We keep getting asked by small formulation and biology labs for a benchtop rotor-stator homogenizer that one person can run beside a balance. They emulsify creams and break up tissue in glass beakers, from 5 ml (20 mm inside, 30 mm high) up to a full litre (105 mm outside, 145 mm high). The beaker stands on the machine and has to go in and out without tilting. For the bigger batches they want 15 m/s at the rotor's rim. Speed should be adjustable from 10,000 to at least 20,000 rpm, with the true speed on show. Runs last three minutes at most. Beakers like to creep while this goes on, so please stop that for any size.

Everything the sample touches must come off, come apart for cleaning and survive an autoclave at 121 °C. The rest gets wiped with 70% ethanol and will be splashed. It runs on 110 V, 60 Hz, from the usual detachable C13 lead. Keep it within 200 mm wide and 320 mm deep, plug not counted, and under a shelf 550 mm above the bench in every working position. People carry it to a cupboard, so 7 kg at most. It mustn't tip on a 10 degree slope, and if someone leans on it above the beaker with 60 N, nothing may sink into the glass. Setting it up should need hands only.

We expect 3,000 a year. I'd like the works cost under 300 dollars, which is tight for something this fast, so spend money where the speed and the sample need it and nowhere else. How it's made and who supplies it is up to you.

---

**What the beakers and the rim speed dictate**

At 20,000 rpm, 15 m/s needs a rim of 14.3 mm. I choose a 14.4 mm rotor and a top speed of 22,000 rpm: π × 0.0144 × 367 = 16.6 m/s. Its stator is 18 mm outside.

That probe can't serve the smallest beaker. In a 20 mm bore it leaves a ring of 60 mm², so 5 ml would run over a 30 mm rim even with the tube filled. A 12 mm probe leaves 201 mm², and the liquid stays below 25 mm. So there are two probes, with one socket for both.

The litre beaker sets the stroke. The tip must clear a 145 mm rim and also reach the floor.

**Move the drive, not the beaker**

A fixed drive above a rising table would suit the cable. But the table would lift a full litre through 145 mm, with its guides where spills land. I slide the motor head on a column instead. The tip travels from the deck to 154 mm above it, 9 mm over the litre beaker. At the top the head's roof stands 503 mm above the bench.

The column is 25.4 mm steel tube, 115 mm behind the probe. A 27 mm post below it stops an empty head; a fitted probe meets the deck first. The motor cable runs up inside both.

**Reaching 22,000 rpm cheaply**

A two-pole induction motor on 60 Hz stays below 3,600 rpm and would need a step-up of more than six. A brushless motor reaches the speed but needs its own inverter. A universal motor drives the probe directly, and its brushes suit three-minute runs.

A solid-state relay controls the phase. It carries 185 / 110 = 1.7 A of its 10 A, and its heat, about 2 W, goes into the bottom plate. A tacho coil feeds both the speed control and the four-digit display.

**A probe that leaves with its own shaft**

One long motor shaft with a tube slipped over it would save a bearing per probe. But the shaft touches the sample and would stay on the machine, out of the autoclave. So each probe carries its own 6.35 mm shaft in 316 steel.

A ball bearing in the shank takes the thrust. Pressed in, it would lock the shaft into the tube, where only flushing could clean it. So it slides in, and a screwed ring clamps it. A second bearing at the tip would put grease into the sample, so a PTFE bush guides the shaft there, wetted by the liquid. Between them lie 106 mm, and the bare shaft's first critical speed is π/2 × (0.00635 / 4) × 4,930 / 0.106² = 1,100 per second, or 66,000 rpm, three times the running speed (4,930 m/s is the speed of sound in steel). The overhung rotor and the soft bush lower it; by how much is to be worked out.

The coupling ends in two points with ramps that turn the probe's cross pin into a slot. The shaft's nose has 0.2 mm of room all round, so only the pin touches and small misalignment does no harm.

Rotor and stator unscrew. The stator's thread is left-handed, so drag tightens both. With rotor and ring off, shaft and bearing lift out at the top. Nothing seals the tube. An overflow hole, its lower edge 96.5 mm above the large tip, spills rising liquid before it reaches the bearing.

**Holding the head**

A clamp lever presses an M8 stud against the column. At 3 N·m it pushes with about 3 / (0.2 × 0.008) = 1,900 N. With friction of 0.15 on two sides, that holds 560 N against 60 N of leaning and 14 N of head.

The arm is a hollow channel 16 × 12 mm with 3 mm walls. Near the collar, 95 mm from the load, it sees about 74 × 95 / 180 = 39 MPa, and the edge of the 2.5 mm hole in its top about 3 × 74 × 75 / 250 = 67 MPa. Die-cast A380 yields at about 160 MPa.

**Ballast, splashes and creeping beakers**

A tall head on a narrow base wants weight low down. The bottom plate is 4.76 mm steel and weighs 1.7 kg. With the head fully up, a sideways push of about 8 N at the top tips the stand (56 × 72.5 / 503); without the plate it would take 6 N. Even 8 N is only a nudge, so wider-set feet or more ballast must be worked out. The plate is also thick enough to tap for feet, relay and board.

The deck is steel, so three magnetic stops can sit round a beaker of any size. A clear film runs unbroken over the display, and an O-ring seals the post's hole. The warm air leaves through slots at the back of the cover, away from the sample. Cool air enters through vents on top, where a spill would fall straight onto the fan. So a steel roof, 84 mm across, stands 7 mm above them and reaches 12 mm past the outermost. The gap gives the air 2π × 30 × 7 = 1,300 mm², against 390 mm² in the vents.

**Shapes that suit 3,000 a year**

The shell is laser-cut, folded and welded at the corners, which needs no press tool. The other sheet pieces are laser-cut too, and the film is die-cut. The cover is 92 mm across and 125 mm deep, from a blank of about 233 mm. That ratio of 2.5 is too much for one draw, so it takes three, and the vents and the roof's three holes are pierced last.

The bracket joins collar, arm, motor seat and socket. Milled from solid it would be mostly chips, so it is die-cast with draft and even walls, then bored. The air guide and the beaker stops are injection moulded. Post, column, coupling and probe pieces are turned. The two probes share shaft, bearing, screwed ring, pin and bush.

**What is bought**

Motor, relay, potentiometer with mains switch, display, knob, O-ring, fused C14 inlet, clamp lever, wing screw, ball bearings, feet, magnets, cable bushes, strain reliefs, cable, earth terminals, spacers and all standard fasteners.

**Putting it together**

Weld studs, doubler, cable anchor and rails into the shell. Fit film, display board, potentiometer and earth terminals, then O-ring, flange, post, inlet and column. Fix the coupling to the motor, the motor to the bracket, then the air guide and the cover with its roof. Slide the head on, add the lever and draw the cable through. Wire the bottom plate while it stands open along one edge, and close the base. Each probe is built from its bearing outwards, with the rotor last.

**Check against the brief**

*Samples.* 5 ml: fits; whether so little wets the bush well enough is to be tested. One litre: fits, but only with the tip at least 40 mm off the floor, because the liquid stands about 130 mm deep and would otherwise flow in through the overflow hole and reach the bearing. How well it mixes from that height is to be tested. With the tip at the floor the limit is about 700 ml. Beakers go in and out upright: met, with 9 mm over the litre beaker's rim.

*Speed.* The large probe's rim runs at 16.6 m/s at 22,000 rpm; the small one reaches 10.4 m/s. The range is laid out as 8,000 to 22,000 rpm, with the measured speed on the display; the boards are drawn bare, so their circuits must still be designed, and whether the motor holds it under load is to be tested.

*Three-minute runs.* To be tested. I estimate an air rise of 15 K at 70 W of loss.

*Cleaning.* Wetted pieces are 316 and PTFE and come off with the probe: met. Coming apart: met, but for the keys, which aren't in the model yet. The rotor unscrews with two simple keys and the stator follows; a third key takes out the screwed ring, and shaft and bearing lift out. The bearing's sliding fit, up to 0.02 mm loose, is to be tested at speed. Autoclave life is to be tested.

*Supply.* Met, 110 V with a C14 inlet.

*Splashes and ethanol.* Missed so far: the vents have their roof, but the column's top is open round the cable, and the knob's hole has no seal. The column needs a hood that still lets the cable slide as the head moves, and the potentiometer a sealed shaft and bush, which have to be found together with a mains switch. Splashing and cooling are then to be tested. The brushes spark, so the film must also warn against starting before the ethanol has dried.

*Size and mass.* Met: 175 × 271 mm, or 301 mm deep with the lever turned back; 503 mm to the roof's top with the head up, which leaves 47 mm for the cable's loop; about 5.7 kg.

*Slope.* Met: to tip sideways at 10 degrees, the centre of mass would have to be 411 mm up, or about 265 mm with the head swung out to that side, as it can be until the key is in. I estimate it at 150 mm with the head at the top.

*Leaning, 60 N.* Met for grip and play, with the lever tight and the tip set at least 2 mm off the glass: the collar's play can let the probe dip by 0.2 × 115 / 38 = 0.6 mm. How far arm, column and deck bend under 60 × 0.115 = 7 N·m has yet to be calculated.

*Creeping beakers.* To be tested on a wet deck.

*Set-up by hand.* Met, with lever, wing screw and knob.

*Cost.* Not costed: quotes for 3,000 a year must show before release that it stays under 300 dollars. The universal motor, shared probe pieces, folded shell and cast bracket serve it.

Besides the nudge that tips it, there are four weak spots, and none can stay as it is. The PTFE bush must never run dry, which the film must say. The head has no counterbalance, so it can fall if the lever is eased without a hand on the cover: a spring-pressed brake pad in the collar must hold more than its 14 N, even wet, though lifting gets heavier and lowering then takes a push at the collar, as one at the cover could jam it. Only the cable limits its swing, and twisting could tear its cores: a key in the collar must run in a groove along the column. And if the cross pin lands exactly on the coupling's points, the probe stops 8 mm short and must be turned a little; a line on the shank must show when it is home.

**No release while the head can drop**

The model below still lacks brake pad, key, column hood and sealed potentiometer. All four hold up release, for safety. So do the wider-set feet or added ballast, the boards' circuits, the probes' keys, both warnings and the shank's line, all still missing. The pad's spring has to be sized by trial on a wet column. For the key, I have to work out how the groove comes to face it, as the column is screwed on.

design.py (build123d, millimetres) builds the pieces and their assembly, and ends with product, the parts list, where each made piece names the folder of its shop programs. Its other words: bodies: what moves as one, the first standing still; joins: how the copies of a body hold; joints: a tree, each at 0 in the pose drawn; after: joints that move first; holds_by: the pair that keeps a setting, or hand, or load; stops: copies that meet at the end of a range; followers: pushed along until they touch; cables: drawn only; order: each copy with the way it comes from, and how far; show: about six seconds of the product at work; comes_out: pulls right out; beside: lies by the product; pushed: stays until it is moved on; yearly: how many are made in a year; spec: the ratings, loads, sizes and flows of such a product; tolerances: datums, sizes and fits that matter, by piece. Part 1 of 2:

FILE: design.py
"""Benchtop rotor-stator homogenizer: 110 V, 185 W, 8,000 to 22,000 rpm."""
from math import atan, cos, degrees, radians, sin, tan

from build123d import *


VOLTS, WATTS, RPM = 110, 185, 22000

# Base
BASE_W, BASE_D, BASE_H = 175, 268, 54
SLOPE, SLOPE_RUN = 26.5, 58
SHEET, BEND_R = 1.52, 1.5
SEAM = 0.2  # gap for the corner welds
RIM_BREAK = 0.3  # on the lower rim, where hands lift the base
FOOT_D, FOOT_H, FOOT_SEAT, FOOT_PITCH = 20, 12, 3.4, (145, 230)
PLATE_T, PLATE_PLAY, PLATE_R, PLATE_HOLE = 4.76, 0.5, 3, 5.2  # thick, as ballast and heat sink
RAIL_L, RAIL_W, RAIL_H, RAIL_HOLE, RAIL_PITCH = 180, 20, 18, 12, 150
CLINCH_HOLE = 5.4
INLET_X, INLET_Z, INLET_CUT = 48, 39, (27.5, 32)  # IEC C14 inlet with fuse drawer
DOUBLER, DOUBLER_T = (164, 52), 2.66  # under the column
EARTH_AT, ONWARD_EARTH_AT, FLOOR_EARTH_AT, TAG_T = (60, 45), (0, 20), (35, 72), 0.75
WASHER_T, LOCK_T, POST_LOCK_T = 0.8, 0.5, 1.4  # plain and toothed washers

# Control panel: places are measured from the middle of the slope
OVERLAY, OVERLAY_T, OVERLAY_R, OVERLAY_HOLE = (170, 62), 0.25, 4, 9
DISPLAY_AT, DISPLAY, DISPLAY_H = (-11.5, 2.5), (50.3, 19), 8
DISPLAY_PINS, DISPLAY_HOLE = (2.54, 15.24, 6, 2), 1
WINDOW = (51.5, 20)
KNOB_AT, KNOB_D, KNOB_H, KNOB_LIFT, KNOB_TURN = (54, 1), 13, 15, 6, 300
POT_BUSH, POT_HOLE, POT_PEG, POT_PEG_HOLE = 8, 8.4, 11.5, 3

# Boards and their terminals
BOARD_T, BOARD_HOLE, SPACER_H, STUD_FLANGE = 1.6, 3.7, 6, 1
DISPLAY_BOARD, DISPLAY_PITCH = (78, 42), (68, 32)
DISPLAY_LINK, POT_AT, TACHO_AT = (-32, 0), (32, 0), (-20, -15)
POWER_BOARD, POWER_PITCH, POWER_Y = (96, 76), (86, 66), 5
MAINS_AT, MOTOR_AT, SWITCHED_AT, LINK_AT, FIRE_AT = (0, 30), (22, 30), (40, -10), (-30, -30), (-16, -30)
TERMINAL_PITCH, LINK_PITCH = 7.5, 2.5

# Solid-state relay, a potted triac with its optocoupler: the bottom plate cools it
RELAY_AT, RELAY, RELAY_H, RELAY_BASE, RELAY_PITCH = (6, -62), (60, 45), 23, 3, 47.6
RELAY_SEAT, RELAY_TERMINALS = 14, (48.6, 25.4)  # output at +x, input at -x

# Stand
COLUMN_Y, COLUMN_D, COLUMN_L, COLUMN_BORE = 104, 25.4, 232, 18.5
POST_D, POST_L, POST_BORE = 27, 84, 12
POST_GROOVES, POST_GROOVE_W, POST_GROOVE_DEPTH = (4, 7, 10), 0.5, 0.2
POST_THREAD, POST_PITCH, POST_STUD, POST_RELIEF = 20, 1.5, 20, 3  # M20 x 1.5 at both ends
FLANGE_D, FLANGE_T, POST_HOLE = 44, 2.66, 20.6
POST_PILOT, POST_PILOT_L = 20.2, 4  # centres the flange and carries the O-ring
SEAL_BORE, SEAL_CORD, GLAND_D, GLAND_DEPTH = 20, 1.5, 23.8, 1.2  # O-ring against spills on the deck
CABLE_D, CABLE_BUSH_L = 6, 8
ANCHOR_AT, ANCHOR_L, ANCHOR_H, ANCHOR_HOLE_Z = (-25, 58), 36, 28, 17  # holds the cable's lower strain relief

# Bracket: heights are measured from the underside of its arm
HEAD_Z, REACH = 243, 115
WALL, DRAFT, CORE_DRAFT, STOCK, CAST_R = 3, 1.5, 3, 0.4, 1
COLLAR_D, COLLAR_BORE, COLLAR_LOW, COLLAR_TOP = 35.5, 25.6, -23, 15
ARM_W, ARM_H, ARM_FLARE, ARM_HOLE, ARM_HOLE_Y = 16, 12, 8, 2.5, 75
BOSS_D, BOSS_END, BOSS_Z, BOSS_CORE = 16, 26.5, -5, 12.5
LEVER_THREAD, LEVER_PITCH, LEVER_STUD, LEVER_L = 8, 1.25, 16, 63
CARRIER_D, CARRIER_H, PAD_Z, PAD = 89.6, 13, 14, (18, 48)
BOND_Y, BOND_D = 37.5, 9  # earth boss
LUG_W, LUG_L = 7.5, 11
SOCKET_D, SOCKET_LOW = 25, -30
SOCKET_BORE, SOCKET_DEPTH, SPIGOT_D = 16, 20, 14
RIB_W, RIB_END, RIB_R = 8, 15.5, 0.8
WING_THREAD, WING_PITCH, WING_STUD, WING_Z, WING_SPAN = 5, 0.8, 16, -23, 32
SCREW, SCREW_CLEAR, SCREW_DEPTH = 4, 4.5, 8

# Cover
COVER_D, COVER_H, COVER_T, COVER_R = 92, 125, 0.91, 6
COVER_SCREWS, COVER_SCREW_Z, COVER_SLOT = (-90, 30, 150), 7, 5
VENT_D, VENT_W, PETALS = 6, 4, 6
VENT_RINGS = [(15.5, 8, 0), (24.5, 11, 30)]  # radius, petal length, first angle
ROOF_D, ROOF_STUD_R, ROOF_STUDS, ROOF_STUD_HOLE, ROOF_LOCK_T = 84, 36, (45, 165, 285), 3.4, 0.4  # keeps spills out of the vents
NOTCH = (ARM_W + 1, ARM_H + 0.5)
RELIEF_Z, RELIEF_HOLE, RELIEF_FLATS = 109, 11.1, 10  # cable entry
RELIEF_HEAD, RELIEF_NECK, RELIEF_TAIL = 6, 1.7, 9
COVER_EARTH_X = 35.5
EXHAUST_W, EXHAUST_L, EXHAUST_Z, EXHAUST_PITCH, EXHAUSTS = 3, 22, 43, 7, 8  # slots toward the column, away from the sample

# Air guide round the motor and its fan: heights are measured from the carrier
GUIDE_R, GUIDE_T, GUIDE_ROOF, GUIDE_H, GUIDE_DRAFT = 28, 2, 100, 110.5, 1
GUIDE_EYE, GUIDE_OUTLET = 28, (44, 15)
GUIDE_SCREWS, GUIDE_SCREW_R, GUIDE_FOOT, GUIDE_FOOT_T = (0, 180), 37.5, (85, 14), 2.5

# Motor and coupling
MOTOR_D, MOTOR_FLATS, MOTOR_NOSE, MOTOR_STACK, MOTOR_L = 54, 46, 20, 25, 80
MOTOR_SHAFT, MOTOR_SHAFT_L, MOTOR_FLAT, MOTOR_PITCH = 6, 14, 2, (8, 37)
MOTOR_TERMINALS = (12.5, 17.5, -10)  # windings on one side, tacho coil on the other
COUPLING_D, COUPLING_L, COUPLING_BORE, COUPLING_GRIP, NOSE_BORE = 12, 32, 6.02, 10, 5
NECK_D, NECK_L = 10, 16  # the coupling reaches into the probe's mouth
SET_SCREW, SET_SCREW_Z = 3, COUPLING_L - COUPLING_GRIP / 2
SLOT_W, SLOT_DEPTH, RAMP = 2, 9, 30

# Probes, fitted and spare
LARGE = {"d": 18, "shank": 24, "overflow": 7, "overflow_down": 40, "thread": 12, "chamber": 15, "slots": 8}
SMALL = {"d": 12, "shank": 40, "overflow": 6, "overflow_down": 52, "thread": 10, "chamber": 9.6, "slots": 6}
TUBE_L, TUBE_BORE, SHANK_D = 126.5, 9, SOCKET_BORE - 0.07
LEAD_L, LEAD = 1.5, 0.4  # lead-in of the shank
MOUTH_D, MOUTH_L = 12, 16  # room for the coupling
MOUTH_PITCH, MOUTH_RUNOUT = 0.75, 1  # M12 x 0.75 lets the bearing pass; the bearing stands proud of its seat by the run-out
RING_T, RING_SLOT = 3, (2, 1)  # the screw ring ends 1 below the coupling
BEARING_BORE, BEARING_D, BEARING_W, BEARING_RINGS = 5, 11, 5, (6.9, 7.3)  # ball bearing 685
BEARING_SEAT = BEARING_D + 0.005  # H6: the outer ring slides out for cleaning; clamped by the screw ring, it can't creep with the unbalance
SHAFT_SEAT = BEARING_BORE + 0.005  # k6: the shaft hangs in the inner ring by this fit
BEARING_SEAT_BAND, SHAFT_SEAT_BAND = [-0.005, 0.006], [-0.004, 0.004]
DRAIN_D, DRAIN_Z = 4, 9.5  # this side hole wets the bush
STATOR_PITCH, STATOR_STUD, STATOR_RELIEF, TUBE_THREAD_L, TUBE_CORE_L = 1, 6.5, 1.5, 7.5, 12  # left-hand thread
STATOR_L, CHAMBER_L, STATOR_SLOT, STATOR_SLOT_L = 13.5, 12, 2, 6
ROTOR_GAP, ROTOR_L, ROTOR_THREAD, ROTOR_PITCH, ROTOR_STUD, ROTOR_RELIEF = 0.3, 10.5, 4, 0.7, 5.5, 1.3
PILOT_BORE, PILOT_L = 4.9, 1.5  # the journal's end centres the rotor
TOOTH_L, TOOTH_T, ROTOR_SLOT, END_PLAY = 4, 1.7, 2.4, 0.6  # the bush is free at both ends: the ball bearing takes the thrust
BUSH_SEAT, BUSH_D, BUSH_BORE, BUSH_FLANGE, BUSH_FLANGE_T, BUSH_PROUD = 7, 7.04, 5, 8.4, 1.5, 0.3  # its fit closes the bore to 4.96
KEY_SLOT, BUSH_FLATS = 6.35, 6.25  # the flange's flats lie in a slot of the stator
FLUTE_W, FLUTE_DEPTH = 1.6, 0.4  # two flutes wet the journal and drain the tube
SHAFT_D, JOURNAL_D = 6.35, PILOT_BORE - 0.02
NOSE_D, NOSE_POINT, NOSE_SUNK = NOSE_BORE - 0.4, 2, 1  # the nose floats in the coupling and ends inside the tube
PIN_D, PIN_L, PIN_BACK = 1.5, 8, 4
EDGE = 0.5  # usual chamfer

# Magnetic beaker stop
STOP_FOOT, STOP_FOOT_H, STOP_FIN, STOP_H, STOP_DRAFT = (19, 27), 6, (4.4, 9), 30, 1
STOP_FIN_Y, STOP_GUSSET = 5.5, (3, 10, 11)
MAGNET = (12, 20, 3)

# Worked out
DECK_Z = FOOT_H + BASE_H
SLOPE_DROP = SLOPE_RUN * tan(radians(SLOPE))
SIDE = [(BASE_D / 2, 0), (BASE_D / 2, BASE_H), (SLOPE_RUN - BASE_D / 2, BASE_H), (-BASE_D / 2, BASE_H - SLOPE_DROP), (-BASE_D / 2, 0)]
PANEL = Location((0, (SLOPE_RUN - BASE_D) / 2, BASE_H - SLOPE_DROP / 2), (SLOPE, 0, 0))
INSIDE_X = BASE_W / 2 - SHEET
PLATE = (BASE_W - 2 * (SHEET + PLATE_PLAY), BASE_D - 2 * (SHEET + PLATE_PLAY))
PLATE_PITCH = (2 * (INSIDE_X - RAIL_HOLE), RAIL_PITCH)
PLATE_TOP = FOOT_H + PLATE_T
RELAY_SCREWS = [(RELAY_AT[0] + end * RELAY_PITCH / 2, RELAY_AT[1]) for end in (-1, 1)]
STEP_Z = DECK_Z + FLANGE_T + POST_L
TOP_Z = STEP_Z + COLUMN_L
HEAD_Y = COLUMN_Y - REACH
SEAT_Z = SOCKET_LOW + SOCKET_DEPTH
BEARING_Z = TUBE_L - MOUTH_L - BEARING_W
NOSE_L = MOUTH_L - NOSE_SUNK
TIP_Z = HEAD_Z + SEAT_Z - TUBE_L - STATOR_L
MOTOR_END_Z = PAD_Z - MOTOR_SHAFT_L
BUSH_Z = STATOR_STUD - BUSH_FLANGE_T
BUSH_L = BUSH_Z + STATOR_L - CHAMBER_L + BUSH_PROUD
HUB_L = ROTOR_L - TOOTH_L
ROTOR_TOP = BUSH_Z - BUSH_L - END_PLAY
SHAFT_Z = ROTOR_TOP - PILOT_L
JOURNAL_L = STATOR_STUD + END_PLAY - SHAFT_Z
SHAFT_L = TUBE_L - NOSE_SUNK - SHAFT_Z  # from the rotor's shoulder to the point
SPARE_TILT = degrees(atan((SHANK_D - SMALL["d"]) / 2 / (STATOR_L + TUBE_L - SMALL["shank"])))  # it rests on stator and shank

UP = (Align.CENTER, Align.CENTER, Align.MIN)
DOWN = (Align.CENTER, Align.CENTER, Align.MAX)


def revolved(*outline):
    """A half section of (radius, z) points, turned about z."""
    with BuildPart() as body:
        with BuildSketch(Plane.XZ):
            Polygon(*outline, align=None)
        revolve(axis=Axis.Z)
    return body.part


def corners(pitch):
    return [(x * pitch[0] / 2, y * pitch[1] / 2) for x, y in ((-1, -1), (1, -1), (1, 1), (-1, 1))]


def root(thread, pitch):
    """Diameter of a thread's relief and of its chamfer's small end."""
    return thread - 1.4 * pitch


def lean(height, angle):
    return height * tan(radians(angle))


def radial(angle, radius, z):
    """A place on an upright cylinder: z points outward, y up."""
    return Rot(0, 0, angle) * Plane.YZ.offset(radius).location * Pos(0, z)


# ---------------------------------------------------------------- base

def side_outline():
    with BuildSketch() as outline:
        Polygon(*SIDE, align=None)
        fillet(outline.vertices().filter_by(lambda v: v.Y > 0), BEND_R + SHEET)
    return outline.sketch


def panel_holes():
    with BuildSketch() as holes:
        with Locations(DISPLAY_AT):
            Rectangle(*WINDOW)
        with Locations(KNOB_AT):
            Circle(POT_HOLE / 2)
            with Locations((-POT_PEG, 0)):
                Circle(POT_PEG_HOLE / 2)
    return holes.sketch


def make_shell():
    outer = BEND_R + SHEET
    front, rear = SIDE[2][0] + lean(outer, SLOPE / 2), BASE_D / 2 - outer
    with BuildPart() as shell:
        with BuildSketch(Plane.YZ):  # rear wall, deck, slope and front wall
            add(side_outline())
            offset(amount=-SHEET, mode=Mode.SUBTRACT)
            Rectangle(BASE_D - 2 * SHEET, 4 * SHEET, mode=Mode.SUBTRACT)
        extrude(amount=INSIDE_X - SEAM, both=True)
        with BuildSketch(Plane.YZ.offset(BASE_W / 2 - outer)):  # corner reliefs
            Polygon((front, BASE_H - outer), (BASE_D, BASE_H - outer), (BASE_D, BASE_H), (front - lean(outer, SLOPE), BASE_H), align=None)
        relief = extrude(amount=outer, mode=Mode.SUBTRACT)
        mirror(relief, Plane.YZ, mode=Mode.SUBTRACT)
        with BuildSketch(Plane.XZ.offset(-rear)):  # side bends
            with Locations((BASE_W / 2 - outer, BASE_H - outer)):
                Circle(outer)
                Circle(BEND_R, mode=Mode.SUBTRACT)
                Rectangle(outer, outer, align=Align.MIN, mode=Mode.INTERSECT)
            mirror(about=Plane.YZ)
        extrude(amount=rear - front)
        with BuildSketch(Plane.YZ.offset(INSIDE_X), Plane.YZ.offset(-BASE_W / 2)):  # side walls
            add(side_outline())
            Rectangle(BASE_D, 2 * (BASE_H - outer), mode=Mode.INTERSECT)
        extrude(amount=SHEET)
        rim = shell.edges().group_by(Axis.Z)[0]
        chamfer([rim.sort_by(axis)[end] for axis in (Axis.X, Axis.Y) for end in (0, -1)], RIM_BREAK)
        with BuildSketch(PANEL):
            add(panel_holes())
        extrude(amount=-SHEET, mode=Mode.SUBTRACT)
        with Locations((0, COLUMN_Y, BASE_H)):
            Hole(POST_HOLE / 2, SHEET)
        with Locations((INLET_X, BASE_D / 2, INLET_Z - FOOT_H)):
            Box(INLET_CUT[0], 2 * SHEET, INLET_CUT[1], mode=Mode.SUBTRACT)
    return shell.part


def bent_angle(height, length):
    with BuildPart() as angle:
        with BuildSketch(Plane.XZ) as section:
            Polygon((0, 0), (RAIL_W, 0), (RAIL_W, SHEET), (SHEET, SHEET), (SHEET, height), (0, height), align=None)
            fillet(section.vertices().sort_by_distance((SHEET, SHEET))[0], BEND_R)
            fillet(section.vertices().sort_by_distance((0, 0))[0], BEND_R + SHEET)
        extrude(amount=length / 2, both=True)
    return angle.part


def make_rail():
    with BuildPart() as rail:
        add(bent_angle(RAIL_H, RAIL_L))
        with Locations((RAIL_HOLE, 0, SHEET)), GridLocations(0, RAIL_PITCH, 1, 2):
            Hole(CLINCH_HOLE / 2)
    return rail.part


def make_cable_anchor():
    with BuildPart() as anchor:
        add(bent_angle(ANCHOR_H, ANCHOR_L))
        with BuildSketch(radial(0, 0, ANCHOR_HOLE_Z)):
            add(cable_hole())
        extrude(amount=SHEET, mode=Mode.SUBTRACT)
    return anchor.part


def make_doubler():
    with BuildPart() as doubler:
        with BuildSketch():
            RectangleRounded(*DOUBLER, PLATE_R)
        extrude(amount=DOUBLER_T)
        Hole(POST_HOLE / 2 + EDGE)
    return doubler.part


def make_bottom_plate():
    with BuildPart() as plate:
        with BuildSketch():
            RectangleRounded(*PLATE, PLATE_R)
        extrude(amount=PLATE_T)
        with Locations(*corners(PLATE_PITCH)):
            Hole(PLATE_HOLE / 2)
        with Locations(*corners(FOOT_PITCH), *RELAY_SCREWS):
            Hole(SCREW / 2)
        with Locations((0, POWER_Y)), Locations(*corners(POWER_PITCH)):
            Hole(1.5)  # M3
    return plate.part


def make_overlay():
    """Clear film, unbroken over the display, so that spills run off."""
    with BuildPart() as overlay:
        with BuildSketch():
            RectangleRounded(*OVERLAY, OVERLAY_R)
            with Locations(KNOB_AT):
                Circle(OVERLAY_HOLE / 2, mode=Mode.SUBTRACT)
        extrude(amount=OVERLAY_T)
    return overlay.part


def make_display_board():
    with BuildPart() as board:
        Box(*DISPLAY_BOARD, BOARD_T, align=UP)
        with Locations(*corners(DISPLAY_PITCH)):
            Hole(BOARD_HOLE / 2)
        with GridLocations(*DISPLAY_PINS):
            Hole(DISPLAY_HOLE / 2)
    return board.part


def make_power_board():
    with BuildPart() as board:
        Box(*POWER_BOARD, BOARD_T, align=UP)
        with Locations(*corners(POWER_PITCH)):
            Hole(BOARD_HOLE / 2)
    return board.part


# ---------------------------------------------------------------- stand

def make_flange():
    with BuildPart() as flange:
        Cylinder(FLANGE_D / 2, FLANGE_T, align=UP)
        Hole(POST_HOLE / 2)
        Cylinder(GLAND_D / 2, GLAND_DEPTH, align=UP, mode=Mode.SUBTRACT)
    return flange.part


def make_post():
    neck = root(POST_THREAD, POST_PITCH)
    with BuildPart() as post:
        Cylinder(POST_D / 2, POST_L, align=UP)
        chamfer(post.edges().sort_by(Axis.Z)[-1], (POST_D - COLUMN_D) / 2)
        with Locations(*[(0, 0, POST_L - below) for below in POST_GROOVES]):
            Cylinder(POST_D / 2, POST_GROOVE_W, align=UP, mode=Mode.SUBTRACT)
            Cylinder(POST_D / 2 - POST_GROOVE_DEPTH, POST_GROOVE_W, align=UP)
        Cylinder(POST_PILOT / 2, POST_PILOT_L, align=DOWN)
        for place, length in ((Pos(0, 0, POST_L), POST_STUD), (Location((0, 0, -POST_PILOT_L), (180, 0, 0)), POST_STUD - POST_PILOT_L)):
            with Locations(place):
                Cylinder(neck / 2, POST_RELIEF, align=UP)
                with Locations((0, 0, POST_RELIEF)):
                    Cylinder(POST_THREAD / 2, length - POST_RELIEF, align=UP)
        ends = post.edges().sort_by(Axis.Z)
        chamfer([ends[0], ends[-1]], (POST_THREAD - neck) / 2)
        Hole(POST_BORE / 2)
    return post.part


def make_column():
    with BuildPart() as column:
        Cylinder(COLUMN_D / 2, COLUMN_L, align=UP)
        chamfer(column.edges().sort_by(Axis.Z)[-1], EDGE)
        Hole(COLUMN_BORE / 2)
        Cylinder(POST_THREAD / 2, POST_STUD + POST_RELIEF, align=UP, mode=Mode.SUBTRACT)
    return column.part


# ---------------------------------------------------------------- head

def bracket_casting():
    """Carrier, socket, arm and collar as they leave the die."""
    rim, web = CARRIER_D / 2, CARRIER_H - WALL
    with BuildPart() as casting:
        with BuildSketch(Pos(0, REACH)) as arm:  # it flares into the collar
            Circle(COLLAR_D / 2 - 0.1)
            Rectangle(ARM_W, REACH - rim + WALL / 2, align=(Align.CENTER, Align.MAX))
            fillet(arm.vertices().group_by(Axis.Y)[1], ARM_FLARE)
        extrude(amount=ARM_H, taper=DRAFT)
        fillet(casting.edges().group_by(Axis.Z)[-1], CAST_R)
        with BuildSketch(Pos(0, REACH)) as collar:
            Circle(COLLAR_D / 2)
        extrude(amount=COLLAR_TOP, taper=DRAFT)
        extrude(-collar.sketch.face(), -COLLAR_LOW, taper=1)
        rims = casting.edges().sort_by(Axis.Z)
        fillet([rims[0], rims[-1]], 2 * CAST_R)
        with Locations(Pos(0, REACH) * radial(0, 0, BOSS_Z)):  # boss for the lever
            Cone(BOSS_D / 2 + lean(BOSS_END, CORE_DRAFT), BOSS_D / 2, BOSS_END, align=UP)
        fillet(casting.edges(Select.NEW).filter_by(GeomType.BSPLINE), CAST_R)
        fillet(casting.edges().sort_by(Axis.X)[-1], CAST_R)
        with BuildSketch():  # the arm's hollow
            with Locations((0, (rim + REACH - COLLAR_D / 2) / 2)):
                RectangleRounded(ARM_W - 2 * WALL, REACH - COLLAR_D / 2 - rim - 1, 2.5)
        extrude(amount=ARM_H - WALL, taper=CORE_DRAFT, mode=Mode.SUBTRACT)
        fillet(casting.edges(Select.LAST).group_by(Axis.Z)[-1], CAST_R)
        with BuildSketch(Plane.XZ) as section:  # carrier dish and socket
            Polygon((0, SOCKET_LOW), (SOCKET_D / 2, SOCKET_LOW), (SOCKET_D / 2 + lean(web - SOCKET_LOW, 1), web),
                    (rim - WALL - lean(web, CORE_DRAFT), web), (rim - WALL, 0), (rim, 0),
                    (rim - lean(CARRIER_H, DRAFT), CARRIER_H), (0, CARRIER_H), align=None)
            fillet(section.vertices().filter_by(lambda v: v.X > 1 and not -1 < v.Y < web + 1), CAST_R)
        revolve(axis=Axis.Z)
        with BuildSketch(Plane.XY.offset(SOCKET_LOW + 2)):  # rib for the wing screw
            RectangleRounded(RIB_END - 0.2, RIB_W, CAST_R, align=(Align.MIN, Align.CENTER))
        extrude(amount=web - SOCKET_LOW, taper=-1)
        fillet(casting.edges(Select.NEW).sort_by(SortBy.LENGTH)[-2:], RIB_R)
        with BuildSketch(Plane.XY.offset(2)):  # lugs for the screws of cover and air guide
            with Locations(*[Rot(0, 0, a) * Pos(rim - 2 - LUG_L / 2, 0) for a in COVER_SCREWS + GUIDE_SCREWS]):
                RectangleRounded(LUG_L, LUG_W, CAST_R)
        extrude(amount=web - 1, taper=-CORE_DRAFT)
        fillet(casting.faces().filter_by(Plane.XY).filter_by_position(Axis.Z, web - 0.1, web + 0.1).edges(), CAST_R)
        with BuildSketch(Plane.XY.offset(CARRIER_H)):  # motor pad and earth boss
            RectangleRounded(*PAD, 2)
            with Locations((0, BOND_Y)):
                Circle(BOND_D / 2)
        extrude(amount=PAD_Z + STOCK - CARRIER_H, taper=2 * CORE_DRAFT)
        for place, d, length in [(Pos(0, 0, SOCKET_LOW), SOCKET_BORE, SOCKET_DEPTH - STOCK),  # cored bores
                                 (Pos(0, 0, SEAT_Z - STOCK), SPIGOT_D, PAD_Z - SEAT_Z + 2 * STOCK),
                                 (Pos(0, REACH, COLLAR_LOW), COLLAR_BORE, COLLAR_TOP - COLLAR_LOW),
                                 (Pos(0, REACH) * radial(180, -BOSS_END, BOSS_Z), LEVER_THREAD - LEVER_PITCH, BOSS_CORE)]:
            with Locations(place):
                Cone(d / 2 - STOCK, d / 2 - STOCK - lean(length, DRAFT), length, align=UP, mode=Mode.SUBTRACT)
    return casting.part


def make_bracket():
    with BuildPart() as bracket:
        add(bracket_casting())
        with Locations((0, 0, PAD_Z)):
            Cylinder(CARRIER_D / 2, STOCK, align=UP, mode=Mode.SUBTRACT)
            Hole(SPIGOT_D / 2)
            with Locations(*corners(MOTOR_PITCH)):
                Hole(SCREW_CLEAR / 2)
            with PolarLocations(GUIDE_SCREW_R, len(GUIDE_SCREWS)):
                Hole(SCREW / 2)
            for y, d in ((BOND_Y, SCREW), (ARM_HOLE_Y, ARM_HOLE), (REACH, COLLAR_BORE)):
                with Locations((0, y)):
                    Hole(d / 2)
        with Locations(Location((0, 0, SOCKET_LOW), (180, 0, 0))):
            CounterSinkHole(SOCKET_BORE / 2, SOCKET_BORE / 2 + EDGE, SOCKET_DEPTH, 90)
        with Locations(Pos(0, REACH) * radial(0, BOSS_END, BOSS_Z)):
            Hole(LEVER_THREAD / 2, BOSS_END)
        with Locations(radial(0, RIB_END, WING_Z)):
            Hole(WING_THREAD / 2, RIB_END)
        with Locations(*[radial(a, CARRIER_D / 2, COVER_SCREW_Z) for a in COVER_SCREWS]):
            Hole(SCREW / 2, SCREW_DEPTH)
    return bracket.part


def cover_cup(height, inset=0):
    """The solid inside the cover's outer skin, or a skin inset from it."""
    with BuildPart() as cup:
        with Locations((0, 0, COVER_H - height)):
            Cylinder(COVER_D / 2 - inset, height - inset, align=UP)
        fillet(cup.edges().sort_by(Axis.Z)[-1], COVER_R - inset)
    return cup.part


def cover_vents():
    with BuildSketch() as vents:
        for radius, length, first in VENT_RINGS:
            with PolarLocations(radius, PETALS, first):
                Ellipse(length / 2, VENT_W / 2)
    return vents.sketch


def cable_hole():
    with BuildSketch() as hole:
        Circle(RELIEF_HOLE / 2)
        Rectangle(RELIEF_HOLE, RELIEF_FLATS, mode=Mode.INTERSECT)
    return hole.sketch


def make_cover():
    with BuildPart() as cover:
        add(cover_cup(COVER_H))
        add(cover_cup(COVER_H, COVER_T), mode=Mode.SUBTRACT)
        with BuildSketch(Plane.XY.offset(COVER_H)):
            add(cover_vents())
            Circle(VENT_D / 2)
            with Locations(*[Rot(0, 0, a) * Pos(ROOF_STUD_R, 0) for a in ROOF_STUDS]):
                Circle(ROOF_STUD_HOLE / 2)
        front, *others = [radial(a, COVER_D / 2, COVER_SCREW_Z) for a in COVER_SCREWS]
        with BuildSketch(front):
            SlotCenterPoint((-COVER_SLOT / 2, 0), (0, 0), SCREW_CLEAR)
        with BuildSketch(*others):
            Circle(SCREW_CLEAR / 2)
        with BuildSketch(radial(90, COVER_D / 2, 0)):
            Rectangle(NOTCH[0], 2 * NOTCH[1])
            with Locations((0, RELIEF_Z)):
                add(cable_hole())
        extrude(amount=-3 * COVER_T, mode=Mode.SUBTRACT)
        with BuildSketch(radial(90, 0, EXHAUST_Z)):
            with GridLocations(EXHAUST_PITCH, 0, EXHAUSTS, 1):
                SlotOverall(EXHAUST_L, EXHAUST_W, rotation=90)
        extrude(amount=COVER_D, mode=Mode.SUBTRACT)
    return cover.part


def make_roof():
    """Stands over the vents on studs welded to its underside, so that its top stays smooth."""
    with BuildPart() as roof_disc:
        Cylinder(ROOF_D / 2, COVER_T, align=UP)
        chamfer(roof_disc.edges().filter_by(GeomType.CIRCLE), RIM_BREAK)
    return roof_disc.part


def make_air_guide():
    """Leads air from the top vents into the fan's eye and down the motor, and keeps the leads off fan and commutator."""
    skirt, top = lean(GUIDE_ROOF, GUIDE_DRAFT), GUIDE_ROOF + GUIDE_T
    collar, outside = lean(GUIDE_H - GUIDE_ROOF, GUIDE_DRAFT), GUIDE_R + GUIDE_T
    with BuildPart() as guide:
        with BuildSketch(Plane.XZ) as section:
            Polygon((GUIDE_R + skirt, 0), (outside + skirt, 0), (outside - collar, GUIDE_H), (GUIDE_R + collar, GUIDE_H), (GUIDE_R, top),
                    (GUIDE_EYE / 2 + 1, top), (GUIDE_EYE / 2, GUIDE_ROOF), (GUIDE_R, GUIDE_ROOF), align=None)
            fillet(section.vertices().filter_by(lambda v: abs(v.X - GUIDE_R) < 0.01), GUIDE_T / 4)
        revolve(axis=Axis.Z)
        with BuildSketch():  # feet
            RectangleRounded(*GUIDE_FOOT, 3)
            Circle(GUIDE_R + skirt + GUIDE_T / 2, mode=Mode.SUBTRACT)
        extrude(amount=GUIDE_FOOT_T)
        with PolarLocations(GUIDE_SCREW_R, len(GUIDE_SCREWS)):
            Hole(SCREW_CLEAR / 2)
        add(guide_outlet(), mode=Mode.SUBTRACT)
    return guide.part


def guide_outlet():
    with BuildPart() as outlet:
        with BuildSketch(Plane.XZ) as window:
            Trapezoid(*GUIDE_OUTLET, 80, align=(Align.CENTER, Align.MIN))
            fillet(window.vertices().group_by(Axis.Y)[-1], 3)
        extrude(amount=-COVER_D)
    return outlet.part


def make_coupling():
    """The motor's shaft bottoms in it. Its two points turn the probe's cross pin into the slot; only the pin touches it."""
    reach = lean(COUPLING_L, RAMP)
    with BuildPart() as coupling:
        Cylinder(NECK_D / 2, NECK_L, align=UP)
        with Locations((0, 0, NECK_L)):
            Cylinder(COUPLING_D / 2, COUPLING_L - NECK_L, align=UP)
        with BuildSketch(Plane.YZ):
            Polygon((0, 0), (reach, COUPLING_L), (-reach, COUPLING_L), align=None)
        extrude(amount=COUPLING_D, both=True, mode=Mode.INTERSECT)
        with Locations((0, 0, COUPLING_L)):
            CounterBoreHole(NOSE_BORE / 2, COUPLING_BORE / 2, COUPLING_GRIP)
        Box(SLOT_W, COUPLING_D, SLOT_DEPTH, align=UP, mode=Mode.SUBTRACT)
        with Locations(radial(0, COUPLING_D / 2, SET_SCREW_Z)):
            Hole(SET_SCREW / 2, COUPLING_D / 2)
    return coupling.part


# ---------------------------------------------------------------- probes

def tube_outline(size):
    """The tube's outside, as (radius, z) from its lower end."""
    r, shank, step = size["d"] / 2, SHANK_D / 2, TUBE_L - size["shank"]
    return [(r, 0), (r, step - abs(r - shank)), (shank, step), (shank, TUBE_L - LEAD_L), (shank - LEAD, TUBE_L)]


def side_holes(size):
    """Place and diameter of the drain and of the overflow, which spills rising liquid below the ball bearing."""
    return [(radial(-90, size["d"] / 2, z), d) for z, d in ((DRAIN_Z, DRAIN_D), (TUBE_L - size["overflow_down"], size["overflow"]))]


def probe_tube(size):
    with BuildPart() as tube:
        add(revolved((0, 0), *tube_outline(size), (0, TUBE_L)))
        Hole(size["thread"] / 2, TUBE_THREAD_L)
        Hole((size["thread"] - STATOR_PITCH) / 2, TUBE_CORE_L)
        with Locations((0, 0, TUBE_L)):
            CounterBoreHole(TUBE_BORE / 2, BEARING_SEAT / 2, MOUTH_L + BEARING_W)
            CounterSinkHole(MOUTH_D / 2, MOUTH_D / 2 + EDGE, MOUTH_L + MOUTH_RUNOUT, 90)
        for place, d in side_holes(size):
            with Locations(place):
                Hole(d / 2, size["d"] / 2)
    return tube.part


def probe_stator(size):
    neck = root(size["thread"], STATOR_PITCH)
    with BuildPart() as stator:
        Cylinder(size["d"] / 2, STATOR_L, align=DOWN)
        Cylinder(neck / 2, STATOR_RELIEF, align=UP)
        with Locations((0, 0, STATOR_RELIEF)):
            Cylinder(size["thread"] / 2, STATOR_STUD - STATOR_RELIEF, align=UP)
        chamfer(stator.edges().sort_by(Axis.Z)[-1], (size["thread"] - neck) / 2)
        Hole(BUSH_SEAT / 2)
        with Locations((0, 0, BUSH_Z)):
            Box(size["d"], KEY_SLOT, BUSH_FLANGE_T, align=UP, mode=Mode.SUBTRACT)
        with Locations((0, 0, -STATOR_L)):
            Hole(size["chamber"] / 2, CHAMBER_L)
            with PolarLocations(size["d"] / 2, size["slots"]):
                Box(size["d"] / 2, STATOR_SLOT, STATOR_SLOT_L, align=UP, mode=Mode.SUBTRACT)
    return stator.part


def probe_rotor(size):
    r = size["chamber"] / 2 - ROTOR_GAP
    with BuildPart() as rotor:
        Cylinder(r, ROTOR_L, align=DOWN)
        CounterBoreHole(ROTOR_THREAD / 2, PILOT_BORE / 2, PILOT_L)
        with BuildSketch(Plane.XY.offset(-ROTOR_L)):  # four teeth; the slots also take a flat key
            Circle(r - TOOTH_T)
            Rectangle(3 * r, ROTOR_SLOT)
            Rectangle(ROTOR_SLOT, 3 * r)
        extrude(amount=TOOTH_L, mode=Mode.SUBTRACT)
    return rotor.part


def make_screw_ring():
    """Clamps the ball bearing's outer ring. The cross pin passes through it, and its slots take a key."""
    with BuildPart() as ring:
        Cylinder(MOUTH_D / 2, RING_T, align=UP)
        chamfer(ring.edges().sort_by(Axis.Z)[0], (MOUTH_D - root(MOUTH_D, MOUTH_PITCH)) / 2)
        Hole(TUBE_BORE / 2)
        with Locations((0, 0, RING_T)):
            Box(2 * MOUTH_D, *RING_SLOT, align=DOWN, mode=Mode.SUBTRACT)
    return ring.part


def make_large_tube():
    return probe_tube(LARGE)


def make_small_tube():
    return probe_tube(SMALL)


def make_large_stator():
    return probe_stator(LARGE)


def make_small_stator():
    return probe_stator(SMALL)


def make_large_rotor():
    return probe_rotor(LARGE)


def make_small_rotor():
    return probe_rotor(SMALL)


def nose_outline():
    """The shaft's point, nose and bearing seat, as (radius, z) from the point."""
    nose, seat, shoulder = NOSE_D / 2, SHAFT_SEAT / 2, -NOSE_L - BEARING_W
    return [(nose - lean(NOSE_POINT, RAMP), 0), (nose, -NOSE_POINT), (nose, EDGE - NOSE_L), (seat, -NOSE_L), (seat, shoulder), (SHAFT_D / 2, shoulder)]


def make_probe_shaft():
    """Runs in the ball bearing in the shank and in the bush in the stator."""
    thread, tip = ROTOR_THREAD / 2, root(ROTOR_THREAD, ROTOR_PITCH) / 2
    with BuildPart() as shaft:
        add(revolved((0, -ROTOR_STUD), (tip, -ROTOR_STUD), (thread, thread - tip - ROTOR_STUD), (thread, -ROTOR_RELIEF),
                     (tip, -ROTOR_RELIEF), (tip, 0), (JOURNAL_D / 2, 0), (JOURNAL_D / 2, JOURNAL_L),
                     (SHAFT_D / 2, JOURNAL_L), *[(r, SHAFT_L + z) for r, z in reversed(nose_outline())], (0, SHAFT_L)))
        with Locations(radial(90, 0, SHAFT_L - PIN_BACK)):
            Hole(PIN_D / 2)
    return shaft.part


def make_probe_bush():
    with BuildPart() as bush:
        Cylinder(BUSH_FLANGE / 2, BUSH_FLANGE_T, align=UP)
        Box(2 * BUSH_FLANGE, BUSH_FLATS, BUSH_FLANGE_T, align=UP, mode=Mode.INTERSECT)
        Cylinder(BUSH_D / 2, BUSH_L, align=DOWN)
        chamfer(bush.edges().sort_by(Axis.Z)[0], BUSH_PROUD)
        Hole(BUSH_BORE / 2)
        with PolarLocations((BUSH_BORE - FLUTE_W) / 2 + FLUTE_DEPTH, 2):
            Hole(FLUTE_W / 2)
    return bush.part


def make_beaker_stop():
    width, run, rise = STOP_GUSSET
    with BuildPart() as stop:
        with BuildSketch():
            RectangleRounded(*STOP_FOOT, 4)
        extrude(amount=STOP_FOOT_H, taper=3 * STOP_DRAFT)
        fillet(stop.edges().group_by(Axis.Z)[-1], 2)
        with BuildSketch(Plane.XY.offset(STOP_FOOT_H)):
            with Locations((0, STOP_FIN_Y)):
                RectangleRounded(*STOP_FIN, 1.8)
        extrude(amount=STOP_H - STOP_FOOT_H, taper=STOP_DRAFT)
        fin = stop.edges(Select.LAST).group_by(Axis.Z)
        fillet(fin[0] + fin[-1], 1)
        with BuildSketch(Plane.XY.offset(STOP_FOOT_H)):  # gusset
            with Locations((0, STOP_FIN_Y)):
                RectangleRounded(width, STOP_FIN[1] / 2 + run, 1, align=(Align.CENTER, Align.MAX))
        with BuildSketch(Plane.XY.offset(STOP_FOOT_H + rise)):
            with Locations((0, STOP_FIN_Y)):
                RectangleRounded(width - 2 * lean(rise, STOP_DRAFT), STOP_FIN[1] / 2 - 1, 1, align=(Align.CENTER, Align.MAX))
        loft()
        with BuildSketch():  # pocket, with room for glue
            Rectangle(MAGNET[0] + 0.3, MAGNET[1] + 0.3)
        extrude(amount=MAGNET[2], taper=STOP_DRAFT, mode=Mode.SUBTRACT)
    return stop.part


# ---------------------------------------------------------------- bought parts

def make_ring(bore, d, height):
    with BuildPart() as ring:
        Cylinder(d / 2, height, align=UP)
        Hole(bore / 2)
    return ring.part


def make_nut(thread, flats, height):
    with BuildPart() as nut:
        with BuildSketch():
            RegularPolygon(flats / 2, 6, major_radius=False)
        extrude(amount=height)
        Hole(thread / 2)
    return nut.part


def make_pan_screw(d, length, head, height):
    with BuildPart() as screw:
        Cylinder(head / 2, height, align=UP)
        fillet(screw.edges().sort_by(Axis.Z)[-1], height / 2)
        Cylinder(d / 2, length, align=DOWN)
        with Locations((0, 0, height)), PolarLocations(0, 2, angular_range=180):
            Box(d, d / 4, height, mode=Mode.SUBTRACT)
    return screw.part


def make_socket_screw(d, length, key, head=0):
    with BuildPart() as screw:
        Cylinder(d / 2, length, align=DOWN)
        chamfer(screw.edges().sort_by(Axis.Z)[0], EDGE)
        if head:
            Cylinder(head / 2, d, align=UP)
        with BuildSketch(screw.faces().sort_by(Axis.Z)[-1]):
            RegularPolygon(key / 2, 6, major_radius=False)
        extrude(amount=-d / 2, mode=Mode.SUBTRACT)
    return screw.part


def make_clinch_nut():
    return revolved((2, -0.9), (CLINCH_HOLE / 2, -0.9), (CLINCH_HOLE / 2, 0), (3.95, 0), (3.95, 2), (2, 2))


def make_weld_stud(d, length):
    with BuildPart() as stud:
        Cylinder(d / 2 + 0.75, STUD_FLANGE, align=UP)
        Cylinder(d / 2, length, align=UP)
    return stud.part


def make_foot():
    with BuildPart() as foot:
        Cone(FOOT_D / 2 - 1.5, FOOT_D / 2, FOOT_H, align=UP)
        fillet(foot.edges().sort_by(Axis.Z)[0], 1.5)
        with Locations(Rot(180, 0, 0)):
            CounterBoreHole(2.15, 4.5, FOOT_H - FOOT_SEAT)
    return foot.part


def make_ring_terminal():
    with BuildPart() as terminal:
        Cylinder(4, TAG_T, align=UP)
        Box(8, 2.8, TAG_T, align=(Align.MIN, Align.CENTER, Align.MIN))
        Hole(2.15)
        with Locations(radial(0, 7, 1.65)):
            Cylinder(2.15, 10, align=UP)
    return terminal.part


def make_inlet():
    w, h = INLET_CUT
    pins = [(-7, 3), (7, 3), (0, 7)]  # IEC C14: live, neutral, earth
    with BuildPart() as inlet:
        with BuildSketch():
            RectangleRounded(31, 36, 2)
        extrude(amount=3)
        Box(w - 0.4, h - 0.4, 24, align=DOWN)
        with BuildSketch(Plane.XY.offset(3)):
            Polygon((-12.3, -3.3), (12.3, -3.3), (12.3, 8.3), (7.3, 13.3), (-7.3, 13.3), (-12.3, 8.3), align=None)
        extrude(amount=-16.5, mode=Mode.SUBTRACT)
        for pin, length in zip(pins, (13.5, 13.5, 16.5)):  # earth makes first
            with Locations((*pin, -14)):
                Box(2, 4, length, align=UP)
        with Locations((0, 0, -24)), Locations(*pins):
            Box(0.8, 6.3, 8, align=DOWN)
        with BuildSketch(Plane.XZ):  # snaps
            Polygon((w / 2 - 0.5, -8.5), (w / 2 + 0.7, -1.6), (w / 2 - 0.5, -1.6), align=None)
            mirror(about=Plane.YZ)
        extrude(amount=4, both=True)
        with BuildSketch(Pos(0, -10, 3)):  # fuse drawer
            Rectangle(24, 8)
            Rectangle(23, 7, mode=Mode.SUBTRACT)
        extrude(amount=-1.5, mode=Mode.SUBTRACT)
    return inlet.part


def make_relay_base():
    with BuildPart() as base:
        with BuildSketch():
            RectangleRounded(*RELAY, 2)
        extrude(amount=RELAY_BASE)
        with GridLocations(RELAY_PITCH, 0, 2, 1):
            Hole(SCREW_CLEAR / 2)
    return base.part


def make_relay_body():
    with BuildPart() as body:
        with BuildSketch(Plane.XY.offset(RELAY_BASE)):
            RectangleRounded(RELAY[0] - 1, RELAY[1] - 1, 2)
            with GridLocations(RELAY_PITCH + 10, 0, 2, 1):  # room for the screws
                SlotCenterToCenter(10, 10, mode=Mode.SUBTRACT)
        extrude(amount=RELAY_H - RELAY_BASE)
        with Locations((0, 0, RELAY_SEAT)), Locations(*corners(RELAY_TERMINALS)):
            Box(12, 11, RELAY_H, align=UP, mode=Mode.SUBTRACT)
    return body.part


def make_relay_terminals():
    with BuildPart() as terminals:
        with Locations((0, 0, RELAY_SEAT)), Locations(*corners(RELAY_TERMINALS)):
            Box(10, 9, 1, align=UP)
            Cylinder(3.5, 3.5, align=UP)
    return terminals.part


def make_display_segments():
    with BuildPart() as segments:
        with BuildSketch(Plane.XY.offset(DISPLAY_H)):
            with GridLocations(12.7, 0, 4, 1):
                with Locations((-1, -6.4), (0, 0), (1, 6.4)):
                    SlotOverall(5.4, 1.2)
                with Locations((-3.8, -3.2), (2.8, -3.2), (-2.8, 3.2), (3.8, 3.2)):
                    SlotOverall(5.4, 1.2, rotation=81)
                with Locations((4.6, -6.4)):
                    Circle(0.7)
        extrude(amount=-1)
        with Locations((0, 0, DISPLAY_H - 1)):
            Box(DISPLAY[0] - 1, DISPLAY[1] - 2, 1, align=DOWN)
    return segments.part


def make_display_body():
    with BuildPart() as body:
        Box(*DISPLAY, DISPLAY_H, align=UP)
        add(make_display_segments(), mode=Mode.SUBTRACT)
        with GridLocations(*DISPLAY_PINS):
            Cylinder(0.25, 3, align=DOWN)
    return body.part


def make_pot_body():
    with BuildPart() as pot:
        Cylinder(12, 19, align=DOWN)
        Cylinder(POT_BUSH / 2, 8, align=UP)
        with Locations((0, 0, 8)):
            Hole(3.05, 10)
        with Locations((-POT_PEG, 0)):
            Cylinder(1.3, 1.5, align=UP)
        with Locations((0, 15, -5)), GridLocations(7.5, 0, 3, 1):  # track lugs
            Box(2.5, 14, 0.5)
        with Locations((0, 0, -19)), GridLocations(10, 0, 2, 1):  # switch lugs
            Box(2.5, 0.5, 5, align=DOWN)
    return pot.part


def make_pin(d, length):
    with BuildPart() as pin:
        Cylinder(d / 2, length, align=UP)
        chamfer(pin.edges().filter_by(GeomType.CIRCLE), d / 10)
    return pin.part


def make_knob():
    with BuildPart() as knob:
        Cylinder(KNOB_D / 2, KNOB_H, align=UP)
        chamfer(knob.edges().sort_by(Axis.Z)[-1], 0.8)
        with Locations((0, 0, 2)), PolarLocations(KNOB_D / 2 + 0.2, 30):
            Cylinder(0.45, KNOB_H - 4, align=UP, mode=Mode.SUBTRACT)
        with Locations((0, -KNOB_D / 2, KNOB_H)):  # pointer
            Box(0.7, 7, 0.6, mode=Mode.SUBTRACT)
        Hole(5.2, 1.5)
        Hole(3, 12)  # 6 mm shaft with 18 splines, drawn plain
    return knob.part


def make_cable_bush(hole, flange):
    """Its three barbed ribs are 0.5 over the hole when free, and drawn squeezed"""
    r, bore = hole / 2 + 0.02, hole / 2 - 1.75
    ribs = [p for k in range(3) for z in [2.5 * k - CABLE_BUSH_L] for p in ((r - 0.6, z), (r, z + 1), (r, z + 2), (r - 0.6, z + 2))]
    return revolved((bore, -CABLE_BUSH_L), *ribs, (r - 0.6, 0), (flange / 2, 0), (flange / 2, 1), (flange / 2 - EDGE, 1.5), (bore + EDGE, 1.5), (bore, 1))


def make_strain_relief():
    r = RELIEF_HOLE / 2
    with BuildPart() as relief:
        add(revolved((0, -RELIEF_TAIL), (r - 0.9, -RELIEF_TAIL), (r + 0.5, -RELIEF_NECK), (r - 0.1, -RELIEF_NECK), (r - 0.1, 0), (0, 0)))
        Box(20, RELIEF_FLATS - 0.2, 20, mode=Mode.INTERSECT)
        with BuildSketch():
            Circle(r + 1.5)
            Rectangle(20, RELIEF_FLATS + 2.4, mode=Mode.INTERSECT)
        extrude(amount=RELIEF_HEAD)
        fillet(relief.edges().group_by(Axis.Z)[-1], 0.8)
        Hole(CABLE_D / 2)
        with Locations((0, 0.5, -RELIEF_TAIL), (0, -0.5, -0.35 * RELIEF_TAIL), (0, 0.5, 0.4 * RELIEF_HEAD)):  # the cord is kinked between these
            Cylinder(CABLE_D / 2, 0.4 * RELIEF_TAIL, align=UP, mode=Mode.SUBTRACT)
        Box(20, 0.3, RELIEF_TAIL, align=DOWN, mode=Mode.SUBTRACT)
        Box(20, 0.3, RELIEF_HEAD, align=(Align.MAX, Align.CENTER, Align.MIN), mode=Mode.SUBTRACT)
    return relief.part

def make_lever_stud():
    r = LEVER_THREAD / 2
    with BuildPart() as stud:
        add(revolved((0, -LEVER_STUD), (r - 0.8, -LEVER_STUD), (r, 0.8 - LEVER_STUD), (r, 0), (6, 0), (6.5, 0.5), (6.5, 20),
                     (2.5, 20), (2.5, 30), (5, 30), (5, 33), (4, 34), (0, 34)))
        with BuildSketch(stud.faces().sort_by(Axis.Z)[-1]):
            RegularPolygon(1.5, 6, major_radius=False)
        extrude(amount=-2, mode=Mode.SUBTRACT)
    return stud.part


def make_lever_handle():
    with BuildPart() as handle:
        with BuildSketch(Plane.XZ):
            Polygon((0, 19), (LEVER_L - 13, 33.5), (LEVER_L - 12, 32), (LEVER_L - 2, 34), (LEVER_L, 39), (LEVER_L - 3, 43), (0, 31), align=None)
        extrude(amount=8, both=True)
        with BuildSketch():
            Polygon((0, -7), (LEVER_L, -4.5), (LEVER_L, 4.5), (0, 7), align=None)
        extrude(amount=50, mode=Mode.INTERSECT)
        fillet(handle.edges().filter_by(lambda e: e.length > 55), 1.2)
        add(revolved((0, 12), (9.5, 12), (9.5, 26), (7, 32.5), (0, 32.5)))
        add(make_lever_stud(), mode=Mode.SUBTRACT)
        with Locations((0, 0, 35)):
            Hole(5, 5)
    return handle.part


def make_wing_screw():
    with BuildPart() as screw:
        add(make_pin(WING_THREAD, WING_STUD + 4))
        with BuildSketch(Plane.XY.offset(WING_STUD + 3)):  # moulded into the wings
            RegularPolygon(4, 6, major_radius=False)
        extrude(amount=3.5)
    return screw.part


def make_wing_head():
    with BuildPart() as head:
        with BuildSketch() as outline:
            SlotOverall(WING_SPAN, 6)
            Circle(6.5)
            fillet(outline.vertices().filter_by(lambda v: abs(v.X) < 7), 8)
        extrude(amount=11)
        fillet(head.edges().filter_by(Plane.XY), 1.5)
        add(Pos(0, 0, -WING_STUD) * make_wing_screw(), mode=Mode.SUBTRACT)
    return head.part


def make_motor_frame():
    with BuildPart() as frame:
        with Locations((0, 0, -MOTOR_NOSE)):
            Cylinder(MOTOR_D / 2, MOTOR_STACK, align=DOWN)
        Box(MOTOR_D, MOTOR_FLATS, MOTOR_L, align=DOWN, mode=Mode.INTERSECT)
        with Locations((0, 0, 10 - MOTOR_NOSE)):  # field coils
            Cylinder(22, MOTOR_STACK + 20, align=DOWN)
        Box(16, MOTOR_FLATS, MOTOR_L, align=DOWN)  # end bridges
        with Locations((0, 0, 12 - MOTOR_L)):  # brush holders
            Box(MOTOR_D - 2, 11, 14)
        with Locations((0, 0, -5)):
            Cylinder(14.5, MOTOR_L - 10, align=DOWN, mode=Mode.SUBTRACT)
        with Locations((0, 0, -MOTOR_L)):
            Box(MOTOR_D - 6, 16, 5, align=UP)
            Cylinder(11, 5.5, align=DOWN)  # tacho coil
        with Locations((0, *MOTOR_TERMINALS[1:])), GridLocations(2 * MOTOR_TERMINALS[0], 0, 2, 1):
            Box(8, 5, 8)
        Cylinder(SPIGOT_D / 2 - 0.02, 2.5, align=UP)
        Hole(MOTOR_SHAFT / 2 + 0.05)
        with Locations(*corners(MOTOR_PITCH)):
            Hole(SCREW / 2, 10)
    return frame.part


def make_motor_armature():
    with BuildPart() as armature:
        with Locations((0, 0, MOTOR_SHAFT_L)):
            Cylinder(MOTOR_SHAFT / 2, MOTOR_SHAFT_L + MOTOR_L + 18, align=DOWN)
            with Locations((-MOTOR_FLAT - MOTOR_SHAFT / 2, 0)):
                Box(MOTOR_SHAFT, MOTOR_SHAFT, 10, align=DOWN, mode=Mode.SUBTRACT)
        with Locations((0, 0, 7 - MOTOR_NOSE)):
            Cylinder(14, MOTOR_STACK + 14, align=DOWN)
        with Locations((0, 0, 14 - MOTOR_L)):  # commutator
            Cylinder(9, 16)
        with Locations((0, 0, -MOTOR_L - 7)):  # fan
            Cylinder(23, 1.5, align=DOWN)
            with PolarLocations(12, 9):
                Box(20, 1.5, 10, align=DOWN)
    return armature.part


# ---------------------------------------------------------------- places

FLIP = Rot(180, 0, 0)
panel = Pos(0, 0, FOOT_H) * PANEL
dial = panel * Pos(*KNOB_AT)
pot = dial * Pos(0, 0, -SHEET)
behind_window = panel * Pos(*DISPLAY_AT, -SHEET) * FLIP
display_board = behind_window * Pos(0, 0, STUD_FLANGE + SPACER_H)
power_board = Pos(0, POWER_Y, PLATE_TOP + SPACER_H)
relay = Pos(*RELAY_AT, PLATE_TOP)
inlet = Pos(INLET_X, 0) * radial(90, BASE_D / 2, INLET_Z)
anchor = Pos(*ANCHOR_AT, DECK_Z - SHEET) * FLIP
grip = anchor * radial(180, 0, ANCHOR_HOLE_Z)
doubler = Pos(0, COLUMN_Y, DECK_Z - SHEET - DOUBLER_T)
head = Pos(0, HEAD_Y, HEAD_Z)
earths = [Pos(*EARTH_AT, DECK_Z - SHEET) * Rot(180, 0, -90), Pos(*FLOOR_EARTH_AT, PLATE_TOP),  # supply, floor, cover, onward
          head * Pos(COVER_EARTH_X, 0, COVER_H - COVER_T) * Rot(180, 0, 90), Pos(*ONWARD_EARTH_AT, DECK_Z - SHEET) * FLIP]
seats = [*[stud * Pos(0, 0, STUD_FLANGE + WASHER_T) for stud in earths], head * Pos(0, BOND_Y, PAD_Z) * Rot(0, 0, -10)]
tags = [*seats, *[place * Pos(0, 0, TAG_T) * Rot(0, 0, 200) for place in seats[3:]]]
top_tags = tags[:3] + tags[5:]
locked = [*[place * Pos(0, 0, TAG_T) for place in top_tags], *[Pos(*p, FOOT_H) * FLIP for p in corners(PLATE_PITCH)]]
guide = head * Pos(0, 0, CARRIER_H)
motor = head * Pos(0, 0, PAD_Z) * Rot(0, 180, 0)
coupling = head * Pos(0, 0, MOTOR_END_Z + COUPLING_GRIP - COUPLING_L)
lever = head * Pos(0, REACH) * radial(0, COLUMN_D / 2 + LEVER_STUD, BOSS_Z) * Rot(0, 0, 90)
wing = head * radial(0, SHANK_D / 2, WING_Z)
entry = head * radial(90, COVER_D / 2, RELIEF_Z)
roof = head * Pos(0, 0, COVER_H + SPACER_H + STUD_FLANGE)
roof_studs = [roof * Rot(0, 0, a) * Pos(ROOF_STUD_R, 0) * FLIP for a in ROOF_STUDS]
fitted = head * Pos(0, 0, SEAT_Z - TUBE_L)  # the large probe stands in the socket, ready for work
spare = Location((BASE_W / 2 + 20, -5, SMALL["d"] / 2 + lean(STATOR_L, SPARE_TILT)), (SPARE_TILT - 90, 0, 0))  # the small one lies on the bench

if __name__ == "__main__":
    rails = [Rot(0, 0, a) * Pos(-INSIDE_X, 0, PLATE_TOP) for a in (0, 180)]
    stops = [Pos(BASE_W / 2 + 48, 60 + 28 * k) * Rot(0, 0, 90) for k in range(3)]
    probes = [fitted, spare]
    screw_m4, spacer, beaker_stop = make_pan_screw(4, 8, 8, 3.1), make_ring(3.2, 6, SPACER_H), make_beaker_stop()
    long_m4, washer = make_pan_screw(4, 10, 8, 3.1), make_ring(4.3, 9, WASHER_T)
    assembly = Compound(children=[
        Pos(0, 0, FOOT_H) * make_shell(),  # Shell-1
        doubler * make_doubler(),  # Doubler-1
        *[place * make_rail() for place in rails],  # Rail
        *[Pos(*p, PLATE_TOP + SHEET) * make_clinch_nut() for p in corners(PLATE_PITCH)],  # Clinch nut
        Pos(0, 0, FOOT_H) * make_bottom_plate(),  # Bottom plate-1
        *[Pos(*p, FOOT_H - LOCK_T) * FLIP * long_m4 for p in corners(PLATE_PITCH)],  # Plate screw
        *[Pos(*p) * make_foot() for p in corners(FOOT_PITCH)],  # Foot
        *[Pos(*p, FOOT_H - FOOT_SEAT) * FLIP * screw_m4 for p in corners(FOOT_PITCH)],  # Foot screw
        power_board * make_power_board(),  # Power board-1
        *[power_board * Pos(*p, -SPACER_H) * spacer for p in corners(POWER_PITCH)],  # Spacer
        *[power_board * Pos(*p, BOARD_T) * make_pan_screw(3, 12, 5.6, 2.4) for p in corners(POWER_PITCH)],  # Board screw
        relay * make_relay_base(),  # Relay base-1
        relay * make_relay_body(),  # Relay body-1
        relay * make_relay_terminals(),  # Relay terminals-1
        *[Pos(*p, PLATE_TOP + RELAY_BASE) * screw_m4 for p in RELAY_SCREWS],  # Relay screw
